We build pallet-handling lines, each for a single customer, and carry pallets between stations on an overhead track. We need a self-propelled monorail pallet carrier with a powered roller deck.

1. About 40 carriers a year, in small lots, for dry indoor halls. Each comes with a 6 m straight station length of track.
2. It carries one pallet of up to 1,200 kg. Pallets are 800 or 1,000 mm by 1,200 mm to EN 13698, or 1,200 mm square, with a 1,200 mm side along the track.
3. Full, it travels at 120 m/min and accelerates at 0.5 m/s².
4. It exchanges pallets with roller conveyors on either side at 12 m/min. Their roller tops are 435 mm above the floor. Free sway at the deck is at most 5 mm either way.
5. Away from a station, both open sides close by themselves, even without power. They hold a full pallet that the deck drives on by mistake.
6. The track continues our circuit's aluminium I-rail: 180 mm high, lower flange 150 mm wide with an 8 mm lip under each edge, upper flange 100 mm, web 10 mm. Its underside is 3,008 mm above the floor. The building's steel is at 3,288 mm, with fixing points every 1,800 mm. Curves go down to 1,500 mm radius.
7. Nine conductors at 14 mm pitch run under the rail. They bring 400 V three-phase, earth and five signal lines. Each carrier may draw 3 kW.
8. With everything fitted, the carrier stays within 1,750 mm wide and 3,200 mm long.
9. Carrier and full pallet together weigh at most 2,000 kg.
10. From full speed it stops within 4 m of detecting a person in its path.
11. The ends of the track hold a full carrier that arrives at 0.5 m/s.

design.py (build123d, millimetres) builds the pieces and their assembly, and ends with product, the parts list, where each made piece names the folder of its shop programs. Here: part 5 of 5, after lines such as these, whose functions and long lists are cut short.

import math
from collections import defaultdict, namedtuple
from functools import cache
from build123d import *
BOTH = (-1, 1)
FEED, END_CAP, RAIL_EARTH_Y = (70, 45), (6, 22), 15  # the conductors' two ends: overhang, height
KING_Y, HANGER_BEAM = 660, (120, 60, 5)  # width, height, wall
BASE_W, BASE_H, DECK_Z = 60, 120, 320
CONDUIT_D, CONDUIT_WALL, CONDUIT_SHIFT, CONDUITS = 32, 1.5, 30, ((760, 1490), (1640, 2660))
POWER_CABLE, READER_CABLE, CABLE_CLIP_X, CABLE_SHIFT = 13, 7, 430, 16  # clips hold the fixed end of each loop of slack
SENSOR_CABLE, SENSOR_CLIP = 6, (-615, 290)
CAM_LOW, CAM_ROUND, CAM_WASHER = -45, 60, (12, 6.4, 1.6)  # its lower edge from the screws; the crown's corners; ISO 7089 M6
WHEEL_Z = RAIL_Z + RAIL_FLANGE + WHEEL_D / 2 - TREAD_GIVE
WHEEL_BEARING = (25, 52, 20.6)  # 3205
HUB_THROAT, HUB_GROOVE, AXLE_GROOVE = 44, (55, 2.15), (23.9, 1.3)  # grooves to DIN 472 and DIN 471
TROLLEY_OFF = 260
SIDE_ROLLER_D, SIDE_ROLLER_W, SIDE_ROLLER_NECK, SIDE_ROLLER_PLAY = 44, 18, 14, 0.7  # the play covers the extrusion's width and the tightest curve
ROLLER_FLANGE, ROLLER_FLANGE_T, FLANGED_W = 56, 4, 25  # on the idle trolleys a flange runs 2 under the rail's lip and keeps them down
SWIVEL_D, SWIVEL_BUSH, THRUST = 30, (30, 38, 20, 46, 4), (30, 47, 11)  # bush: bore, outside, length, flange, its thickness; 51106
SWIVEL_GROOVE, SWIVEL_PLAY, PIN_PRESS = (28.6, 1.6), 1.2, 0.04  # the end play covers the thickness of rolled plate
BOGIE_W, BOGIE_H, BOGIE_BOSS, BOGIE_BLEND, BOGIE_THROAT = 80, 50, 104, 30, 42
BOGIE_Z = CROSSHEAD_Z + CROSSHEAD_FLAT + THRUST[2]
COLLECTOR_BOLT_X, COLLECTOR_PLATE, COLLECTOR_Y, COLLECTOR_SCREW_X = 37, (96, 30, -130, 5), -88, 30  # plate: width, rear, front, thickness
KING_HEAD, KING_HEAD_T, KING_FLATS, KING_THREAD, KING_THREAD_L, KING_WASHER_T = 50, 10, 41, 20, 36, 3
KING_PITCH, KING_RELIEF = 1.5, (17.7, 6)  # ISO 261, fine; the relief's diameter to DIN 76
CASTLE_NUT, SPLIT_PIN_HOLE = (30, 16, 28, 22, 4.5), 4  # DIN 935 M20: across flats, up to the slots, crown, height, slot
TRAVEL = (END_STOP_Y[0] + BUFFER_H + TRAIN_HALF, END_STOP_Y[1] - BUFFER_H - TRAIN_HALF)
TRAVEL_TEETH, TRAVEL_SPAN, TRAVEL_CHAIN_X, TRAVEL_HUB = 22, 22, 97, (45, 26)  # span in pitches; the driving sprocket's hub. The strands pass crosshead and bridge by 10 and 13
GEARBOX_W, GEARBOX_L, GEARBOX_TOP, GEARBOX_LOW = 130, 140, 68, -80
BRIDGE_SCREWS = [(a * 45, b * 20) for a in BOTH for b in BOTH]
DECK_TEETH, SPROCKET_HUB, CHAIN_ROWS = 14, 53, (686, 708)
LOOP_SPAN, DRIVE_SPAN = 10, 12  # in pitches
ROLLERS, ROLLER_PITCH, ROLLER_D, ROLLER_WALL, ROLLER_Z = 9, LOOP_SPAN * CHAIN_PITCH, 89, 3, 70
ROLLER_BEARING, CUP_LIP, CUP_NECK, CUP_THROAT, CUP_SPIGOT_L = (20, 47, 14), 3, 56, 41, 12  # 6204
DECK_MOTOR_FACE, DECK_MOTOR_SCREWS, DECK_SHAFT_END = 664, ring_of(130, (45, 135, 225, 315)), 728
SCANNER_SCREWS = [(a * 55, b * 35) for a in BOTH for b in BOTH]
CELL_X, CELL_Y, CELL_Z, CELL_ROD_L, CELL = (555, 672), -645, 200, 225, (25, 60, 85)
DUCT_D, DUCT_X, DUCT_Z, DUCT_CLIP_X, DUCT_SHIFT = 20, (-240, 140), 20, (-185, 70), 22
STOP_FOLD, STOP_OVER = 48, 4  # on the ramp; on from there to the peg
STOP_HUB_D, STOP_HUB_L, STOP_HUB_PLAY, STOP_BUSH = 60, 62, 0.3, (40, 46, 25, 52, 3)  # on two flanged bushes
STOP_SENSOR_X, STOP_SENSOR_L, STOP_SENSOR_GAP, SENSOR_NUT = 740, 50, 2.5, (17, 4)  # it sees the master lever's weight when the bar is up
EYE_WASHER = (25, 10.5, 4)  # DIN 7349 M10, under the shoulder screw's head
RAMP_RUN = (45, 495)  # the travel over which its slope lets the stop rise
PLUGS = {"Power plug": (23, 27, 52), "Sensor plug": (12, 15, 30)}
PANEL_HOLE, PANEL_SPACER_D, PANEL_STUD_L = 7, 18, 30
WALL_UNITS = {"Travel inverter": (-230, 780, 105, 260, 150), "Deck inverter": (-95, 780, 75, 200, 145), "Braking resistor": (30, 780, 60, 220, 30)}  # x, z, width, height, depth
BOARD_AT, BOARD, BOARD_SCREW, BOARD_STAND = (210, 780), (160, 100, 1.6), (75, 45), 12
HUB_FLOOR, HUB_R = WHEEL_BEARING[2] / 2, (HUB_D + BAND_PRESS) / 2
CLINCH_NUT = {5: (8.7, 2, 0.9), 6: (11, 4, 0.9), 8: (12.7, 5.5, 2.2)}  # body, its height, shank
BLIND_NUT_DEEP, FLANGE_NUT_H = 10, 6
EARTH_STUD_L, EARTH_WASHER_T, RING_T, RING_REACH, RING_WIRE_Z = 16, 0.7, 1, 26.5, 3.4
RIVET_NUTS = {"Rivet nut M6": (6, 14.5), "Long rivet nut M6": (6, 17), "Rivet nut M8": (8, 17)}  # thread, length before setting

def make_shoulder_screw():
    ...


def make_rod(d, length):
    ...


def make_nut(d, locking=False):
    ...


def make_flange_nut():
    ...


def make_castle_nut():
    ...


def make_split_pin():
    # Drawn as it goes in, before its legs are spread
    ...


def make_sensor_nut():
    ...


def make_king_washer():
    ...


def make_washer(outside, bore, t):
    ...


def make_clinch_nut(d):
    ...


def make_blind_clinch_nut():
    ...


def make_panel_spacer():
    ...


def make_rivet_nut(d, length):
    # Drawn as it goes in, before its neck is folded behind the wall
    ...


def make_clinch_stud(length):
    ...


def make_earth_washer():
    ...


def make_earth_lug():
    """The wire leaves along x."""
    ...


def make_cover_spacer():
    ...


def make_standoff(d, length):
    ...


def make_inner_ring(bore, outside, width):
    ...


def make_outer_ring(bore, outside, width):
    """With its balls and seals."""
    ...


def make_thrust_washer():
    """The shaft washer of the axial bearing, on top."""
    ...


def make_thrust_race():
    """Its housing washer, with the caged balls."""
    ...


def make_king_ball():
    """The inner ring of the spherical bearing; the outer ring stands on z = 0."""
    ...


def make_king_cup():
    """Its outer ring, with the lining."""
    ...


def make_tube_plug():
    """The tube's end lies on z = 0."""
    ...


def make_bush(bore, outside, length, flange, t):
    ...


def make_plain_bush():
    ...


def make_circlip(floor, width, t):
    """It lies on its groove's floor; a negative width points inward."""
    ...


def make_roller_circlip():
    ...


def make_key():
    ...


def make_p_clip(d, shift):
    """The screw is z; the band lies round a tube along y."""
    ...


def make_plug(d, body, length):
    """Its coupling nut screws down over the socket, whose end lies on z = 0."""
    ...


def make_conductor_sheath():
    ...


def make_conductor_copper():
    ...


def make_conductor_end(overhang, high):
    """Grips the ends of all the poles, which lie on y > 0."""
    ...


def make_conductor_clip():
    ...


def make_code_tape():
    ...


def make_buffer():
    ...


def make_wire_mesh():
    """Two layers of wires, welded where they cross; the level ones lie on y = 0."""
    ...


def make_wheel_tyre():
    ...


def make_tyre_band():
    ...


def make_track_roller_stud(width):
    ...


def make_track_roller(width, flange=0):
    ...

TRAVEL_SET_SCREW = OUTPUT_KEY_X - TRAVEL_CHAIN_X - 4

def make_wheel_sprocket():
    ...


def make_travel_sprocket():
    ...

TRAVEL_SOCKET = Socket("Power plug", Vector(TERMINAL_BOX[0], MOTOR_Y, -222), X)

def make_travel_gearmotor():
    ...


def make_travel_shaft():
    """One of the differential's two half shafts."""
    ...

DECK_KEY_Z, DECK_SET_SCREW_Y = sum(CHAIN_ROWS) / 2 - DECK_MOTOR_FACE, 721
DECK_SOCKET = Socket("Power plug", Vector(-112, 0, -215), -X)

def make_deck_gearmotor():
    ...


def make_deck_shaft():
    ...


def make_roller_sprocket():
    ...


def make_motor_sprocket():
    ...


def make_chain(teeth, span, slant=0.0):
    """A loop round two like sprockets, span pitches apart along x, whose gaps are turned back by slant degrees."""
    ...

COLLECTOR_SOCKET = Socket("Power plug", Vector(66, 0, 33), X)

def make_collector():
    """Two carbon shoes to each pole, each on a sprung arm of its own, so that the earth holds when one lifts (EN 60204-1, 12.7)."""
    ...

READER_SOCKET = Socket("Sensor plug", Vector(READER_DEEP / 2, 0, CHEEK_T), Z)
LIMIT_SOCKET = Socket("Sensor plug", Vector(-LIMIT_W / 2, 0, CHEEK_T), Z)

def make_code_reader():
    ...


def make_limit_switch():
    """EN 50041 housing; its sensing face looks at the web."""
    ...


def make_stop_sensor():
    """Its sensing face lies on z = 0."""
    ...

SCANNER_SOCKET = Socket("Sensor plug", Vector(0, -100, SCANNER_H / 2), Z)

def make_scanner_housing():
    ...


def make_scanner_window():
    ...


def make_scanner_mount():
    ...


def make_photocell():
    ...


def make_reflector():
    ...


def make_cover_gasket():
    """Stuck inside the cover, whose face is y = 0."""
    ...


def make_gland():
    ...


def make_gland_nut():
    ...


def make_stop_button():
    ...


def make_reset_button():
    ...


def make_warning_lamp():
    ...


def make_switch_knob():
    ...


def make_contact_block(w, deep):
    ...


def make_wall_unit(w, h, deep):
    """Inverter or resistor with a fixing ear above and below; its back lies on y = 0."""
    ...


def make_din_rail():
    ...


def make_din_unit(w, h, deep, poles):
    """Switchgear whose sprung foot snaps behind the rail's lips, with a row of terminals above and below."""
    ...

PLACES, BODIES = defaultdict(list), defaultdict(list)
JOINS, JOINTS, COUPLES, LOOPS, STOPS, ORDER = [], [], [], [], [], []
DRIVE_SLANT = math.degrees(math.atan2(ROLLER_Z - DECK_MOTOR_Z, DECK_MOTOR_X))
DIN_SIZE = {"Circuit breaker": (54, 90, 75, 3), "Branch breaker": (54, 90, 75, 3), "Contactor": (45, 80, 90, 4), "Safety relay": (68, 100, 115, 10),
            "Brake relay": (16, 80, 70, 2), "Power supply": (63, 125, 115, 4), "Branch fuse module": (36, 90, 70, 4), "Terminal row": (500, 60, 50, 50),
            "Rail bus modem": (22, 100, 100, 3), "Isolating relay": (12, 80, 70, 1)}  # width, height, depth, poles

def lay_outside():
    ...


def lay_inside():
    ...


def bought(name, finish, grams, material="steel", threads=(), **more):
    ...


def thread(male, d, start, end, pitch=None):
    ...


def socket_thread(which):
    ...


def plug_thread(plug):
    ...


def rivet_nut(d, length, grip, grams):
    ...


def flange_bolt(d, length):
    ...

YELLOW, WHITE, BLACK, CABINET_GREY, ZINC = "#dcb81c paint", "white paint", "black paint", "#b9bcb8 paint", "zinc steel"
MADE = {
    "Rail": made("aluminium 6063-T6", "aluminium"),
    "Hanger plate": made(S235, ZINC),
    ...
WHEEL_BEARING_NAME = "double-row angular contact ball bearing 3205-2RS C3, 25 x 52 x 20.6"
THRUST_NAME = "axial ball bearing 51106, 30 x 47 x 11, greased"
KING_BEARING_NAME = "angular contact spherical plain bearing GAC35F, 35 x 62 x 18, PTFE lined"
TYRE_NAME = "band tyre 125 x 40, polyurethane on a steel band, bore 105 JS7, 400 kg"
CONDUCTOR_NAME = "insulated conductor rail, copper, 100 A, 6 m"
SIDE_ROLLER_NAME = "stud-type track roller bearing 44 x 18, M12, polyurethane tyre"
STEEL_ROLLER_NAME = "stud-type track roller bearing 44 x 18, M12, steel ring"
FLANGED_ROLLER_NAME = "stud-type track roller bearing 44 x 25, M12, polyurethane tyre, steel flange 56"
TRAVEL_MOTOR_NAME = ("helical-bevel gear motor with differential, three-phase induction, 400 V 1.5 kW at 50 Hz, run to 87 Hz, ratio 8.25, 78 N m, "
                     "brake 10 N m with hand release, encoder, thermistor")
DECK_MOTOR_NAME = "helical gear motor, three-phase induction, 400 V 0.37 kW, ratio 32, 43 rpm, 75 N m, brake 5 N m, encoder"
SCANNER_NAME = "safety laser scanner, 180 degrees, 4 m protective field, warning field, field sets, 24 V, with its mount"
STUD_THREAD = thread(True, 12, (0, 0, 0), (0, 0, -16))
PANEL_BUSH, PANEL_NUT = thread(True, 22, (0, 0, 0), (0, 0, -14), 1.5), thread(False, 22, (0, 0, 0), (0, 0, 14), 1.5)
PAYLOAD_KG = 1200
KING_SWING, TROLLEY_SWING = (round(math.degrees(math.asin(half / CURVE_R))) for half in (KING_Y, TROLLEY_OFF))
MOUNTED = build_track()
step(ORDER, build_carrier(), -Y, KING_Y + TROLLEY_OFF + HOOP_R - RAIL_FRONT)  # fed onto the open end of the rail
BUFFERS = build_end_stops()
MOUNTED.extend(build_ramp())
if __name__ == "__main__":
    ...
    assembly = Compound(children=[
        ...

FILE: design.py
        *[at * make_nut(8, True) for at in PLACES["Lock nut M8"]],  # Lock nut M8
        *[at * make_nut(12, True) for at in PLACES["Lock nut M12"]],  # Lock nut M12
        *[at * make_flange_nut() for at in PLACES["Flange nut M6"]],  # Flange nut M6
        *[at * make_castle_nut() for at in PLACES["Castle nut"]],  # Castle nut
        *[at * make_split_pin() for at in PLACES["Split pin"]],  # Split pin
        *[at * make_washer(*CAM_WASHER) for at in PLACES["Cam washer"]],  # Cam washer
        *[at * make_washer(*EYE_WASHER) for at in PLACES["Eye washer"]],  # Eye washer
        *[at * make_king_washer() for at in PLACES["King washer"]],  # King washer
        *[at * make_clinch_nut(5) for at in PLACES["Clinch nut M5"]],  # Clinch nut M5
        *[at * make_clinch_nut(6) for at in PLACES["Clinch nut M6"]],  # Clinch nut M6
        *[at * make_clinch_stud(EARTH_STUD_L) for at in PLACES["Earth stud"]],  # Earth stud
        *[at * make_clinch_stud(PANEL_STUD_L) for at in PLACES["Panel stud"]],  # Panel stud
        *[at * make_standoff(3, BOARD_STAND) for at in PLACES["Standoff M3x12"]],  # Standoff M3x12
        *[at * make_rod(12, CELL_ROD_L) for at in PLACES["Photocell post"]],  # Photocell post
        *[at * make_inner_ring(*ROLLER_BEARING) for at in PLACES["Roller bearing inner ring"]],  # Roller bearing inner ring
        *[at * make_outer_ring(*ROLLER_BEARING) for at in PLACES["Roller bearing outer ring"]],  # Roller bearing outer ring
        *[at * make_shoulder_screw() for at in PLACES["Shoulder screw"]],  # Shoulder screw
        *[at * make_rivet_nut(*RIVET_NUTS["Rivet nut M6"]) for at in PLACES["Rivet nut M6"]],  # Rivet nut M6
        *[at * make_rivet_nut(*RIVET_NUTS["Long rivet nut M6"]) for at in PLACES["Long rivet nut M6"]],  # Long rivet nut M6
        *[at * make_rivet_nut(*RIVET_NUTS["Rivet nut M8"]) for at in PLACES["Rivet nut M8"]],  # Rivet nut M8
        *[at * make_clinch_nut(8) for at in PLACES["Clinch nut M8"]],  # Clinch nut M8
        *[at * make_blind_clinch_nut() for at in PLACES["Blind clinch nut M6"]],  # Blind clinch nut M6
        *[at * make_panel_spacer() for at in PLACES["Panel spacer"]],  # Panel spacer
        *[at * make_earth_washer() for at in PLACES["Serrated lock washer"]],  # Serrated lock washer
        *[at * make_earth_lug() for at in PLACES["Earth lug"]],  # Earth lug
        *[at * make_cover_spacer() for at in PLACES["Cover spacer"]],  # Cover spacer
        *[at * make_inner_ring(*WHEEL_BEARING) for at in PLACES["Wheel bearing inner ring"]],  # Wheel bearing inner ring
        *[at * make_outer_ring(*WHEEL_BEARING) for at in PLACES["Wheel bearing outer ring"]],  # Wheel bearing outer ring
        *[at * make_thrust_washer() for at in PLACES["Thrust bearing shaft washer"]],  # Thrust bearing shaft washer
        *[at * make_thrust_race() for at in PLACES["Thrust bearing race"]],  # Thrust bearing race
        *[at * make_king_ball() for at in PLACES["King bearing inner ring"]],  # King bearing inner ring
        *[at * make_king_cup() for at in PLACES["King bearing outer ring"]],  # King bearing outer ring
        *[at * make_bush(*SWIVEL_BUSH) for at in PLACES["Flanged bush"]],  # Flanged bush
        *[at * make_bush(*STOP_BUSH) for at in PLACES["Lever bush"]],  # Lever bush
        *[at * make_plain_bush() for at in PLACES["Plain bush"]],  # Plain bush
        *[at * make_circlip(HUB_GROOVE[0], -4.7, 2) for at in PLACES["Hub circlip"]],  # Hub circlip
        *[at * make_circlip(AXLE_GROOVE[0], 3, 1.2) for at in PLACES["Axle circlip"]],  # Axle circlip
        *[at * make_circlip(SWIVEL_GROOVE[0], 3.5, 1.5) for at in PLACES["Swivel circlip"]],  # Swivel circlip
        *[at * make_roller_circlip() for at in PLACES["Roller circlip"]],  # Roller circlip
        *[at * make_key() for at in PLACES["Key"]],  # Key
        *[at * make_p_clip(CONDUIT_D, CONDUIT_SHIFT) for at in PLACES["Conduit clip"]],  # Conduit clip
        *[at * make_p_clip(DUCT_D, DUCT_SHIFT) for at in PLACES["Deck conduit clip"]],  # Deck conduit clip
        *[at * make_p_clip(POWER_CABLE, CABLE_SHIFT) for at in PLACES["Power cable clip"]],  # Power cable clip
        *[at * make_p_clip(READER_CABLE, CABLE_SHIFT) for at in PLACES["Reader cable clip"]],  # Reader cable clip
        *[at * make_p_clip(SENSOR_CABLE, CABLE_SHIFT) for at in PLACES["Sensor cable clip"]],  # Sensor cable clip
        *[at * make_tube_plug() for at in PLACES["Tube plug"]],  # Tube plug
        *[at * make_conductor_sheath() for at in PLACES["Conductor sheath"]],  # Conductor sheath
        *[at * make_conductor_copper() for at in PLACES["Conductor copper"]],  # Conductor copper
        *[at * make_conductor_clip() for at in PLACES["Conductor clip"]],  # Conductor clip
        *[at * make_conductor_end(*FEED) for at in PLACES["Conductor feed"]],  # Conductor feed
        *[at * make_conductor_end(*END_CAP) for at in PLACES["Conductor end cap"]],  # Conductor end cap
        *[at * make_code_tape() for at in PLACES["Code tape"]],  # Code tape
        *[at * make_buffer() for at in PLACES["Buffer"]],  # Buffer
        *[at * make_wire_mesh() for at in PLACES["Wire mesh"]],  # Wire mesh
        *[at * make_wheel_tyre() for at in PLACES["Wheel tyre"]],  # Wheel tyre
        *[at * make_tyre_band() for at in PLACES["Tyre band"]],  # Tyre band
        *[at * make_cover_gasket() for at in PLACES["Cover gasket"]],  # Cover gasket
        *[at * make_track_roller_stud(SIDE_ROLLER_W) for at in PLACES["Side roller stud"]],  # Side roller stud
        *[at * make_track_roller(SIDE_ROLLER_W) for at in PLACES["Side roller"]],  # Side roller
        *[at * make_track_roller_stud(FLANGED_W) for at in PLACES["Flanged roller stud"]],  # Flanged roller stud
        *[at * make_track_roller(FLANGED_W, ROLLER_FLANGE) for at in PLACES["Flanged roller"]],  # Flanged roller
        *[at * make_track_roller_stud(SIDE_ROLLER_W) for at in PLACES["Steel roller stud"]],  # Steel roller stud
        *[at * make_track_roller(SIDE_ROLLER_W) for at in PLACES["Steel roller"]],  # Steel roller
        *[at * make_wheel_sprocket() for at in PLACES["Wheel sprocket"]],  # Wheel sprocket
        *[at * make_travel_sprocket() for at in PLACES["Travel sprocket"]],  # Travel sprocket
        *[at * make_chain(TRAVEL_TEETH, TRAVEL_SPAN) for at in PLACES["Travel chain"]],  # Travel chain
        *[at * make_travel_gearmotor() for at in PLACES["Travel gearmotor"]],  # Travel gearmotor
        *[at * make_travel_shaft() for at in PLACES["Travel gearmotor shaft"]],  # Travel gearmotor shaft
        *[at * make_deck_gearmotor() for at in PLACES["Deck gearmotor"]],  # Deck gearmotor
        *[at * make_deck_shaft() for at in PLACES["Deck gearmotor shaft"]],  # Deck gearmotor shaft
        *[at * make_roller_sprocket() for at in PLACES["Roller sprocket"]],  # Roller sprocket
        *[at * make_motor_sprocket() for at in PLACES["Motor sprocket"]],  # Motor sprocket
        *[at * make_chain(DECK_TEETH, LOOP_SPAN) for at in PLACES["Roller chain"]],  # Roller chain
        *[at * make_chain(DECK_TEETH, DRIVE_SPAN, DRIVE_SLANT) for at in PLACES["Drive chain"]],  # Drive chain
        *[at * make_collector() for at in PLACES["Collector"]],  # Collector
        *[at * make_code_reader() for at in PLACES["Code reader"]],  # Code reader
        *[at * make_limit_switch() for at in PLACES["Limit switch"]],  # Limit switch
        *[at * make_stop_sensor() for at in PLACES["Stop sensor"]],  # Stop sensor
        *[at * make_sensor_nut() for at in PLACES["Sensor nut"]],  # Sensor nut
        *[at * make_plug(*PLUGS["Power plug"]) for at in PLACES["Power plug"]],  # Power plug
        *[at * make_plug(*PLUGS["Sensor plug"]) for at in PLACES["Sensor plug"]],  # Sensor plug
        *[at * make_scanner_mount() for at in PLACES["Scanner mount"]],  # Scanner mount
        *[at * make_scanner_housing() for at in PLACES["Scanner housing"]],  # Scanner housing
        *[at * make_scanner_window() for at in PLACES["Scanner window"]],  # Scanner window
        *[at * make_photocell() for at in PLACES["Photocell"]],  # Photocell
        *[at * make_reflector() for at in PLACES["Reflector"]],  # Reflector
        *[at * make_gland() for at in PLACES["Cable gland"]],  # Cable gland
        *[at * make_gland_nut() for at in PLACES["Gland nut"]],  # Gland nut
        *[at * make_switch_knob() for at in PLACES["Main switch knob"]],  # Main switch knob
        *[at * make_contact_block(48, 60) for at in PLACES["Main switch contacts"]],  # Main switch contacts
        *[at * make_stop_button() for at in PLACES["Emergency stop button"]],  # Emergency stop button
        *[at * make_contact_block(36, 45) for at in PLACES["Emergency stop contacts"]],  # Emergency stop contacts
        *[at * make_reset_button() for at in PLACES["Reset button"]],  # Reset button
        *[at * make_contact_block(30, 45) for at in PLACES["Reset contacts"]],  # Reset contacts
        *[at * make_warning_lamp() for at in PLACES["Warning lamp"]],  # Warning lamp
        *[at * make_contact_block(30, 40) for at in PLACES["Warning lamp terminals"]],  # Warning lamp terminals
        *[at * make_wall_unit(*WALL_UNITS["Travel inverter"][2:]) for at in PLACES["Travel inverter"]],  # Travel inverter
        *[at * make_wall_unit(*WALL_UNITS["Deck inverter"][2:]) for at in PLACES["Deck inverter"]],  # Deck inverter
        *[at * make_wall_unit(*WALL_UNITS["Braking resistor"][2:]) for at in PLACES["Braking resistor"]],  # Braking resistor
        *[at * make_din_rail() for at in PLACES["Top-hat rail"]],  # Top-hat rail
        *[at * make_din_unit(*DIN_SIZE["Circuit breaker"]) for at in PLACES["Circuit breaker"]],  # Circuit breaker
        *[at * make_din_unit(*DIN_SIZE["Contactor"]) for at in PLACES["Contactor"]],  # Contactor
        *[at * make_din_unit(*DIN_SIZE["Safety relay"]) for at in PLACES["Safety relay"]],  # Safety relay
        *[at * make_din_unit(*DIN_SIZE["Brake relay"]) for at in PLACES["Brake relay"]],  # Brake relay
        *[at * make_din_unit(*DIN_SIZE["Power supply"]) for at in PLACES["Power supply"]],  # Power supply
        *[at * make_din_unit(*DIN_SIZE["Terminal row"]) for at in PLACES["Terminal row"]],  # Terminal row
        *[at * make_din_unit(*DIN_SIZE["Branch breaker"]) for at in PLACES["Branch breaker"]],  # Branch breaker
        *[at * make_din_unit(*DIN_SIZE["Branch fuse module"]) for at in PLACES["Branch fuse module"]],  # Branch fuse module
        *[at * make_din_unit(*DIN_SIZE["Rail bus modem"]) for at in PLACES["Rail bus modem"]],  # Rail bus modem
        *[at * make_din_unit(*DIN_SIZE["Isolating relay"]) for at in PLACES["Isolating relay"]],  # Isolating relay
    ])

    BOUGHT = {
        "Bolt M6x12": flange_bolt(6, 12),
        "Bolt M6x16": flange_bolt(6, 16),
        "Bolt M8x16": flange_bolt(8, 16),
        "Bolt M8x20": flange_bolt(8, 20),
        "Bolt M8x25": flange_bolt(8, 25),
        "Bolt M10x25": flange_bolt(10, 25),
        "Bolt M12x30": flange_bolt(12, 30),
        "Bolt M12x40": flange_bolt(12, 40),
        "Bolt M12x50": flange_bolt(12, 50),
        "Cap screw M3x8": {"bought": "ISO4762 M3x8"},
        "Nylon-patch cap screw M5x50": {"bought": "ISO4762 M5x50"},
        "Nylon-patch cap screw M5x55": {"bought": "ISO4762 M5x55"},
        "Nylon-patch cap screw M6x40": {"bought": "ISO4762 M6x40"},
        "Nylon-patch cap screw M6x45": {"bought": "ISO4762 M6x45"},
        "Nylon-patch cap screw M8x50": {"bought": "ISO4762 M8x50"},
        "Nylon-patch screw M5x8": {"bought": "ISO7380 M5x8"},
        "Nylon-patch screw M5x10": {"bought": "ISO7380 M5x10"},
        "Nylon-patch screw M6x10": {"bought": "ISO7380 M6x10"},
        "Nylon-patch screw M6x12": {"bought": "ISO7380 M6x12"},
        "Nylon-patch screw M6x20": {"bought": "ISO7380 M6x20"},
        "Nylon-patch screw M8x16": {"bought": "ISO7380 M8x16"},
        "Nylon-patch sunk screw M6x16": {"bought": "ISO10642 M6x16"},
        "Nylon-patch sunk screw M6x20": {"bought": "ISO10642 M6x20"},
        "Nylon-patch sunk screw M8x20": {"bought": "ISO10642 M8x20"},
        "Nylon-patch sunk screw M10x30": {"bought": "ISO10642 M10x30"},
        "Nylon-patch sunk screw M10x40": {"bought": "ISO10642 M10x40"},
        "Nylon-patch sunk screw M10x50": {"bought": "ISO10642 M10x50"},
        "Nylon-patch set screw M6x10": {"bought": "ISO4026 M6x10"},
        "Nut M12": {"bought": "ISO4032 M12"},
        "Lock nut M6": {"bought": "ISO7040 M6"},
        "Lock nut M8": {"bought": "ISO7040 M8"},
        "Lock nut M12": {"bought": "ISO7040 M12"},
        "Flange nut M6": bought("serrated flange nut M6, class 8, zinc plated, DIN 6923", ZINC, 3.8, "steel, class 8", [thread(False, 6, (0, 0, 0), (0, 0, FLANGE_NUT_H))]),
        "Castle nut": bought("castle nut M20 x 1.5, class 8, zinc plated, DIN 935", ZINC, 70, "steel, class 8", [thread(False, KING_THREAD, (0, 0, 0), (0, 0, CASTLE_NUT[1]), KING_PITCH)]),
        "Split pin": bought("split pin ISO1234 4 x 40, zinc-plated steel", ZINC, 4.1, "mild steel"),
        "Cam washer": {"bought": "ISO7089 M6"},
        "Eye washer": bought("heavy plain washer DIN 7349 M10, 10.5 x 25 x 4, zinc plated", ZINC, 12.7, "mild steel"),
        "King washer": {"bought": "ISO7089 M20"},
        "Clinch nut M5": {"bought": "CLINCH M5"},
        "Clinch nut M6": {"bought": "CLINCH M6"},
        "Earth stud": {"bought": "STUD M6x16"},
        "Panel stud": {"bought": f"STUD M6x{PANEL_STUD_L}"},
        "Standoff M3x12": {"bought": "STANDOFF M3x12"},
        "Photocell post": {"bought": f"ROD M12x{CELL_ROD_L}"},
        "Roller bearing inner ring": {"bought": "BEARING 6204"},
        "Roller bearing outer ring": {"bought": "BEARING 6204"},
        "Shoulder screw": bought("shoulder screw 10 x 25, M8, ISO 7379, 12.9, locking patch", "blackened steel", 29, "alloy steel 12.9", [thread(True, 8, (0, 0, 0), (0, 0, -13))]),
        "Rivet nut M6": rivet_nut(*RIVET_NUTS["Rivet nut M6"], "1.5-3.5", 3.4),
        "Long rivet nut M6": rivet_nut(*RIVET_NUTS["Long rivet nut M6"], "3.5-6", 4),
        "Rivet nut M8": rivet_nut(*RIVET_NUTS["Rivet nut M8"], "1.5-3.5", 5.5),
        "Clinch nut M8": bought("self-clinching nut M8, for sheet of 2.3 and more", ZINC, 4, threads=[thread(False, 8, (0, 0, CLINCH_NUT[8][1]), (0, 0, -CLINCH_NUT[8][2]))]),
        "Blind clinch nut M6": bought("blind self-clinching nut M6, closed end", ZINC, 4, threads=[thread(False, 6, (0, 0, -CLINCH_NUT[6][2]), (0, 0, BLIND_NUT_DEEP))]),
        "Panel spacer": bought("aluminium spacer 18 x 6.6 x 14", "aluminium", 8.3, "aluminium"),
        "Serrated lock washer": bought("serrated lock washer M6, DIN 6798 A", ZINC, 0.3, "spring steel"),
        "Earth lug": bought("cranked ring lug M6, insulated, 4-6 mm2", "yellow plastic", 2, "copper"),
        "Cover spacer": bought("aluminium spacer 12 x 6.6 x 4", "aluminium", 0.9, "aluminium"),
        "Wheel bearing inner ring": bought(WHEEL_BEARING_NAME, "steel", 60, "bearing steel 100Cr6"),
        "Wheel bearing outer ring": bought(WHEEL_BEARING_NAME, "steel", 120, "bearing steel 100Cr6"),
        "Thrust bearing shaft washer": bought(THRUST_NAME, "ground steel", 26, "bearing steel 100Cr6"),
        "Thrust bearing race": bought(THRUST_NAME, "ground steel", 43, "bearing steel 100Cr6"),
        "King bearing inner ring": bought(KING_BEARING_NAME, "ground steel", 130, "bearing steel 100Cr6"),
        "King bearing outer ring": bought(KING_BEARING_NAME, "ground steel", 120, "bearing steel 100Cr6"),
        "Flanged bush": bought("flanged sintered bush 30 x 38 x 20, flange 46 x 4", "bronze", 70, "sintered bronze"),
        "Lever bush": bought("flanged sintered bush 40 x 46 x 25, flange 52 x 3", "bronze", 78, "sintered bronze"),
        "Plain bush": bought("sintered bush 30 x 38 x 30", "bronze", 85, "sintered bronze"),
        "Hub circlip": bought("bore circlip DIN 472 52 x 2, groove 55 x 2.15", "blackened spring steel", 9, "spring steel"),
        "Axle circlip": bought("shaft circlip DIN 471 25 x 1.2, groove 23.9 x 1.3", "blackened spring steel", 2, "spring steel"),
        "Swivel circlip": bought("shaft circlip DIN 471 30 x 1.5, groove 28.6 x 1.6", "blackened spring steel", 3.3, "spring steel"),
        "Roller circlip": bought("shaft circlip DIN 471 20 x 1.2, groove 19 x 1.3", "blackened spring steel", 1.3, "spring steel"),
        "Key": bought("parallel key DIN6885 A 8 x 7 x 32, steel C45", "bright steel", 13, "steel C45"),
        "Conduit clip": bought("P-clip for 32 mm conduit, M6", "black", 22),
        "Deck conduit clip": bought("P-clip for 20 mm conduit, M6", "black", 15),
        "Power cable clip": bought("P-clip for 13 mm cable, rubber lined, M6", "black", 11),
        "Reader cable clip": bought("P-clip for 7 mm cable, rubber lined, M6", "black", 9),
        "Sensor cable clip": bought("P-clip for 6 mm cable, rubber lined, M6", "black", 8),
        "Tube plug": bought("tube end plug or cap, plug for tube 30 x 20 x 1-2", "black plastic", 3.7, "polyethylene"),
        "Conductor sheath": bought(CONDUCTOR_NAME, "#c23b2a plastic", 850, "PVC"),
        "Conductor copper": bought(CONDUCTOR_NAME, "copper", 960, "copper"),
        "Conductor clip": bought("conductor rail hanger clip, 9 poles at 14 mm", "#c23b2a plastic", 30, "PA6"),
        "Conductor feed": bought("end feed clip for conductor rail, 9 poles, with terminals and cover, 500 V 60 A", "#c23b2a plastic", 450, "PA6 V0"),
        "Conductor end cap": bought("end cap clip for conductor rail, 9 poles", "#c23b2a plastic", 60, "PA6 V0"),
        "Code tape": bought("self-adhesive position code tape, 70 mm", "#d8d8d4 plastic", 260, "PET"),
        "Buffer": bought("cellular polyurethane buffer 60 x 60, 240 J, M8 stud", "black rubber", 130, "polyurethane rubber", [thread(True, 8, (0, 0, 0), (0, 0, -23))]),
        "Wire mesh": bought("welded steel wire mesh, 3 mm wire, cut to size", BLACK, 6450, "mild steel S235"),
        "Wheel tyre": bought(TYRE_NAME, "black rubber", 140, "polyurethane rubber"),
        "Tyre band": bought(TYRE_NAME, "steel", 210, "mild steel S235"),
        "Cover gasket": bought("self-adhesive EPDM foam gasket strip 30 x 6", "black foam", 90, "EPDM foam"),
        "Side roller stud": bought(SIDE_ROLLER_NAME, "steel", 75, threads=[STUD_THREAD]),
        "Side roller": bought(SIDE_ROLLER_NAME, "black rubber", 85, "polyurethane on steel"),
        "Flanged roller stud": bought(FLANGED_ROLLER_NAME, "steel", 86, threads=[STUD_THREAD]),
        "Flanged roller": bought(FLANGED_ROLLER_NAME, "black rubber", 165, "polyurethane on steel"),
        "Steel roller stud": bought(STEEL_ROLLER_NAME, "steel", 75, threads=[STUD_THREAD]),
        "Steel roller": bought(STEEL_ROLLER_NAME, "steel", 170, "bearing steel 100Cr6"),
        "Wheel sprocket": bought("sprocket 10B-1, 22 teeth, with spigot and four bolt holes", "blackened steel", 1200, "steel C45"),
        "Travel sprocket": bought("sprocket 10B-1, 22 teeth, bore 25, keyway 8", "blackened steel", 850, "steel C45", [thread(False, 6, (0, 22.5, TRAVEL_SET_SCREW), (0, 12.5, TRAVEL_SET_SCREW))]),
        "Travel chain": bought("roller chain 10B-1, simplex, lube-free, 66 pitches", "grey steel", 980),
        "Travel gearmotor": bought(TRAVEL_MOTOR_NAME, "#3c4148 paint", 33000, "cast iron",
                                   [socket_thread(TRAVEL_SOCKET), *[thread(False, 10, (x, y, GEARBOX_TOP), (x, y, GEARBOX_TOP - 20)) for x, y in BRIDGE_SCREWS]]),
        "Travel gearmotor shaft": bought(TRAVEL_MOTOR_NAME, "steel", 550, "alloy steel 42CrMo4"),
        "Deck gearmotor": bought(DECK_MOTOR_NAME, "#3c4148 paint", 14000, "cast iron", [socket_thread(DECK_SOCKET), *[thread(False, 8, (x, y, 0), (x, y, -12)) for x, y in DECK_MOTOR_SCREWS]]),
        "Deck gearmotor shaft": bought(DECK_MOTOR_NAME, "steel", 780, "alloy steel 42CrMo4"),
        "Roller sprocket": bought("weld-on double sprocket 10B-1, 14 teeth, for 89 x 3 roller tube, seat 47", ZINC, 1050, "mild steel S235"),
        "Motor sprocket": bought("double sprocket 10B-1, 14 teeth, bore 25, keyway 8", "steel", 700, "steel C45", [thread(False, 6, (0, -22.5, DECK_SET_SCREW_Y - CHAIN_ROWS[0]), (0, -12.5, DECK_SET_SCREW_Y - CHAIN_ROWS[0]))]),
        "Roller chain": bought("roller chain 10B-1, simplex, 34 pitches", "grey steel", 500),
        "Drive chain": bought("roller chain 10B-1, simplex, 38 pitches", "grey steel", 560),
        "Collector": bought("double current collector, 9 poles, two sprung carbon shoes to a pole, 500 V 25 A", "black plastic", 1400, "PA6-GF30",
                            [socket_thread(COLLECTOR_SOCKET), *[thread(False, 6, (a * COLLECTOR_SCREW_X, 0, 0), (a * COLLECTOR_SCREW_X, 0, 14)) for a in BOTH]]),
        "Code reader": bought("safety bar code position sensor, absolute linear encoder, PL d, 24 V, RS-485", "black plastic", 350, "aluminium", [socket_thread(READER_SOCKET)]),

        "Limit switch": bought("inductive safety sensor 40 x 40, range 20 mm, two channels, 24 V", "yellow plastic", 280, "PBT-GF30", [socket_thread(LIMIT_SOCKET)]),
        "Stop sensor": bought("inductive sensor M12 x 1, range 4 mm, 24 V, PNP, with lead", "nickel", 25, "brass", [thread(True, 12, (0, 0, 0), (0, 0, 5 - STOP_SENSOR_L), 1)]),
        "Sensor nut": bought("sensor nut M12 x 1, 17 across flats", "nickel", 4.5, "brass", [thread(False, 12, (0, 0, 0), (0, 0, SENSOR_NUT[1]), 1)]),
        "Power plug": bought("keyed hybrid cable plug M23, 630 V 28 A", "nickel", 120, "zinc", [plug_thread("Power plug")]),
        "Sensor plug": bought("keyed cable plug M12, 8 pins, 30 V 2 A", "black plastic", 15, "PA6", [plug_thread("Sensor plug")]),
        "Scanner mount": bought(SCANNER_NAME, "dark grey paint", 700, "aluminium", [thread(False, 6, (x, 0, z), (x, -14, z)) for x, z in SCANNER_SCREWS]),
        "Scanner housing": bought(SCANNER_NAME, "#e3c21a paint", 3900, "aluminium", [socket_thread(SCANNER_SOCKET)]),
        "Scanner window": bought(SCANNER_NAME, "black plastic", 500, "PC"),
        "Photocell": bought("retro-reflective photocell sensor, 24 V, PNP, M12 plug, on its tilting foot", "#6aa5dc plastic", 120, "ABS", [thread(False, 12, (0, 0, 0), (0, 0, 20))]),
        "Reflector": bought("self-adhesive prism reflector 45 x 60", "#80868c plastic", 20, "acrylic"),
        "Cable gland": bought("cable gland M20 x 1.5, cable 5 to 13 mm, nylon, IP68", "black plastic", 13, "PA6", [thread(True, 20, (0, 0, 0), (0, 0, -9), 1.5)]),
        "Gland nut": bought("gland locknut M20 x 1.5, nylon", "black plastic", 2, "PA6", [thread(False, 20, (0, 0, 0), (0, 0, 6), 1.5)]),
        "Main switch knob": bought("main switch actuator 22 mm, lockable", "black plastic", 40, "PA6", [PANEL_BUSH]),
        "Main switch contacts": bought("main switch body, 3-pole, 400 V 16 A", "grey plastic", 120, "PA6", [PANEL_NUT]),
        "Emergency stop button": bought("emergency stop button 22 mm, 40 mm head, twist release", "red plastic", 35, "PA6", [PANEL_BUSH]),
        "Emergency stop contacts": bought("emergency stop contact block, 2 NC, 24 V", "grey plastic", 30, "PA6", [PANEL_NUT]),
        "Reset button": bought("push button 22 mm, momentary, flush", "blue plastic", 20, "PA6", [PANEL_BUSH]),
        "Reset contacts": bought("push button contact block, 1 NO, 24 V", "grey plastic", 20, "PA6", [PANEL_NUT]),
        "Warning lamp": bought("flashing LED signal lamp with sounder, 22 mm mount, 24 V 2 W", "#e08a1a plastic", 60, "PC", [PANEL_BUSH]),
        "Warning lamp terminals": bought("terminal block for a 22 mm signal lamp, 24 V", "grey plastic", 15, "PA6", [PANEL_NUT]),
        "Travel inverter": bought("inverter motor driver 400 V 3 kW 7.3 A, brake chopper, safe torque off", "dark grey plastic", 2400, "PC-ABS V0"),
        "Deck inverter": bought("inverter motor driver 400 V 0.55 kW 1.7 A, safe torque off", "dark grey plastic", 1300, "PC-ABS V0"),
        "Braking resistor": bought("braking resistor 150 ohm 200 W, aluminium case, with thermal switch", "aluminium", 700, "aluminium"),
        "Top-hat rail": bought("top-hat rail EN 60715, 35 x 7.5", ZINC, 210),
        "Circuit breaker": bought("circuit breaker (resettable fuse), 3-pole, 400 V C16", "light grey plastic", 360, "PA6 V0"),
        "Contactor": bought("contactor, 3-pole, 400 V 12 A, 24 V coil", "grey plastic", 320, "PA6 V0"),
        "Safety relay": bought("configurable safety relay, two channels, monitored reset, safe speed, direction and position, 24 V", "yellow plastic", 480, "PA6 V0"),
        "Brake relay": bought("interface relay, 24 V coil, 8 A", "grey plastic", 70, "PA6 V0"),
        "Power supply": bought("DIN rail power supply, 400 V three-phase to 24 V 10 A", "aluminium", 1000, "aluminium"),
        "Terminal row": bought("terminal blocks, 50 ways with earth terminals, 4 mm2, 800 V 32 A", "grey plastic", 700, "PA6 V0"),
        "Branch breaker": bought("circuit breaker (resettable fuse), 3-pole, 400 V C4", "light grey plastic", 360, "PA6 V0"),
        "Branch fuse module": bought("electronic fuse, 24 V, four branches of 1 to 4 A", "grey plastic", 150, "PA6 V0"),
        "Rail bus modem": bought("conductor rail data modem module, RS-485, isolated for 4 kV, 24 V", "grey plastic", 160, "PA6 V0"),
        "Isolating relay": bought("interface relay, 24 V coil, 6 A, isolated for 4 kV", "grey plastic", 45, "PA6 V0"),
    }

    def swivel(name, on, moves, y, swing):
        return {"name": name, "type": "hinge", "on": on, "moves": moves, "at": [0, y, BOGIE_Z + BOGIE_H / 2], "axis": [0, 0, 1], "range": [-swing, swing]}

    product = {
        "name": "self-propelled monorail pallet carrier",  # one carrier of the many on a circuit
        "yearly": 40,
        "pieces": {**{name: {"folder": name.lower().replace(" ", "_"), **entry} for name, entry in MADE.items()}, **BOUGHT},
        "bodies": dict(BODIES),
        "joins": JOINS,
        "tolerances": {"Wheel hub": {"features": [{"at": [HUB_R, 0, 0], "size": "js7"}]}},  # the tyre band's seat carries drive and brake
        "joints": [
            {"name": "travel", "type": "slide", "on": "track", "moves": "drive trolley", "at": [0, KING_Y + TROLLEY_OFF, WHEEL_Z], "axis": [0, 1, 0], "range": list(TRAVEL)},
            swivel("drive swivel", "drive trolley", "rear bogie", KING_Y + TROLLEY_OFF, TROLLEY_SWING),
            swivel("third swivel", "rear bogie", "third trolley", KING_Y - TROLLEY_OFF, TROLLEY_SWING),
            # The king pins rock by 2 degrees too
            swivel("rear king pin", "rear bogie", "cage", KING_Y, KING_SWING),
            swivel("front king pin", "cage", "front bogie", -KING_Y, KING_SWING),
            swivel("second swivel", "front bogie", "second trolley", TROLLEY_OFF - KING_Y, TROLLEY_SWING),
            swivel("lead swivel", "front bogie", "lead trolley", -KING_Y - TROLLEY_OFF, TROLLEY_SWING),
            *JOINTS],
        "couples": COUPLES,
        "loops": LOOPS,
        "stops": [*STOPS, {"joint": "travel", "at": TRAVEL[0], "between": ["Roller block-3", BUFFERS[1]]},
                  {"joint": "travel", "at": TRAVEL[1], "between": ["Roller block-16", BUFFERS[2]]}],
        # The brake gives 1320 N: the empty carrier would lift its front at 2000 N. It stops the loaded one from 2 m/s in 3.3 m, with the scanner's delay.
        "drives": [{"joint": "travel", "by": ["Travel gearmotor-1", "Travel gearmotor shaft-1"], "rated": 1250, "peak": 2000, "speed": 2000, "brake": True},
                   {"joint": "deck drive", "by": ["Deck gearmotor-1", "Deck gearmotor shaft-1"], "rated": 75, "peak": 120, "speed": 258, "brake": True}],
        "tools": [{"on": "Roller axle-5", "at": [0, 0, DECK_Z + ROLLER_Z + ROLLER_D / 2], "payload_kg": PAYLOAD_KG}],
        "carries": [{"on": [f"Roller tube-{k}" for k in range(2, ROLLERS)], "newtons": round(9.81 * PAYLOAD_KG)}],
        # Conductors: 1 to 3 phases, 4 earth, 5 signal common, 6 and 7 data both ways, 8 the track's release, 9 the carrier's "no fault". Two shoes run on each.
        # Supply rails and what hangs on them:
        #   400 V three-phase and earth, 16 A: fused in the building; end feed, conductors, collector, 13 mm hybrid cable, terminals,
        #   main switch, breaker, two contactors in series.
        #     Travel motor (5.9 A, 9.5 A peak): 3 kW inverter with braking resistor, set to hold the carrier's draw to 3 kW; 13 mm hybrid cable with its brake, encoder and thermistor cores.
        #     Deck motor (1.1 A, 1.8 A peak): 4 A breaker, 0.55 kW inverter; 12 mm hybrid cable with its brake and encoder cores.
        #   24 V, 10 A: power supply on a 4 A breaker, before the contactors; four fused branches: brakes 4 A, safety circuit 3 A, board 1 A, sensors and modem 1 A.
        #     Brakes (1.0 A and 0.9 A): fed through the safety relay, then one brake relay each, switched by the control board. Contactor coils: safety relay.
        #     Safety relay, latching: emergency stop, limit switch (7 mm cable) and the resistor's thermal switch drop both contactors and the brakes,
        #     which close by spring. Only the reset button arms it again, and the warning lamp sounds before each start.
        #     Safety relay, without cutting the mains: the scanner's protective field (8 mm cable) or a lost release ramps the drive down, then takes
        #     both inverters' torque off and closes the brakes. This quick stop has a ramp of its own, 0.7 m/s2, and ends inside the protective field.
        #     The scanner's warning field only slows the carrier.
        #     Safety relay, from the code reader (7 mm cable): it picks the scanner's field and holds the speed to 0.5 m/s at stations and within 3 m of an end.
        #     The carrier runs forward only; backward it creeps at 0.2 m/s, for service, while the reset button is held.
        #     Control board's ten inputs, all on its own 0 V, the warning field, and the safety relay's
        #     state, release and reset. The deck runs only with a stop folded, and the carrier only creeps until both are up.
        #     Control board's RS-485 line: position, both inverters, and the modem, which trades orders, position, the stations' handshake and the distance
        #     to the carrier ahead with the plant. Modem and two relays isolate conductors 5 to 9, which return through the common and not through earth.
        #   5 V, 0.1 A: regulator on the control board.
        #   Earth: from the feed to the rail; from the terminals to mounting plate, shell, cover, cage and both motors; from the cage to the deck.
        "cables": lay_outside() + lay_inside(),
        "order": ORDER,
        "show": [{"move": {"deck drive": 540}, "seconds": 2.1, "steady": True}, {"move": {"travel": -RAMP_RUN[0]}, "seconds": 0.3, "steady": True},
                 {"move": {"travel": -RAMP_RUN[1], "station stop": -STOP_FOLD}, "seconds": 1.3, "steady": True}, {"move": {"travel": -1050}, "seconds": 2.4}],
        "stands": False,
        "mounted": MOUNTED,
        "spec": {"grams": 710000, "volts": 400, "watts": 3000},
    }
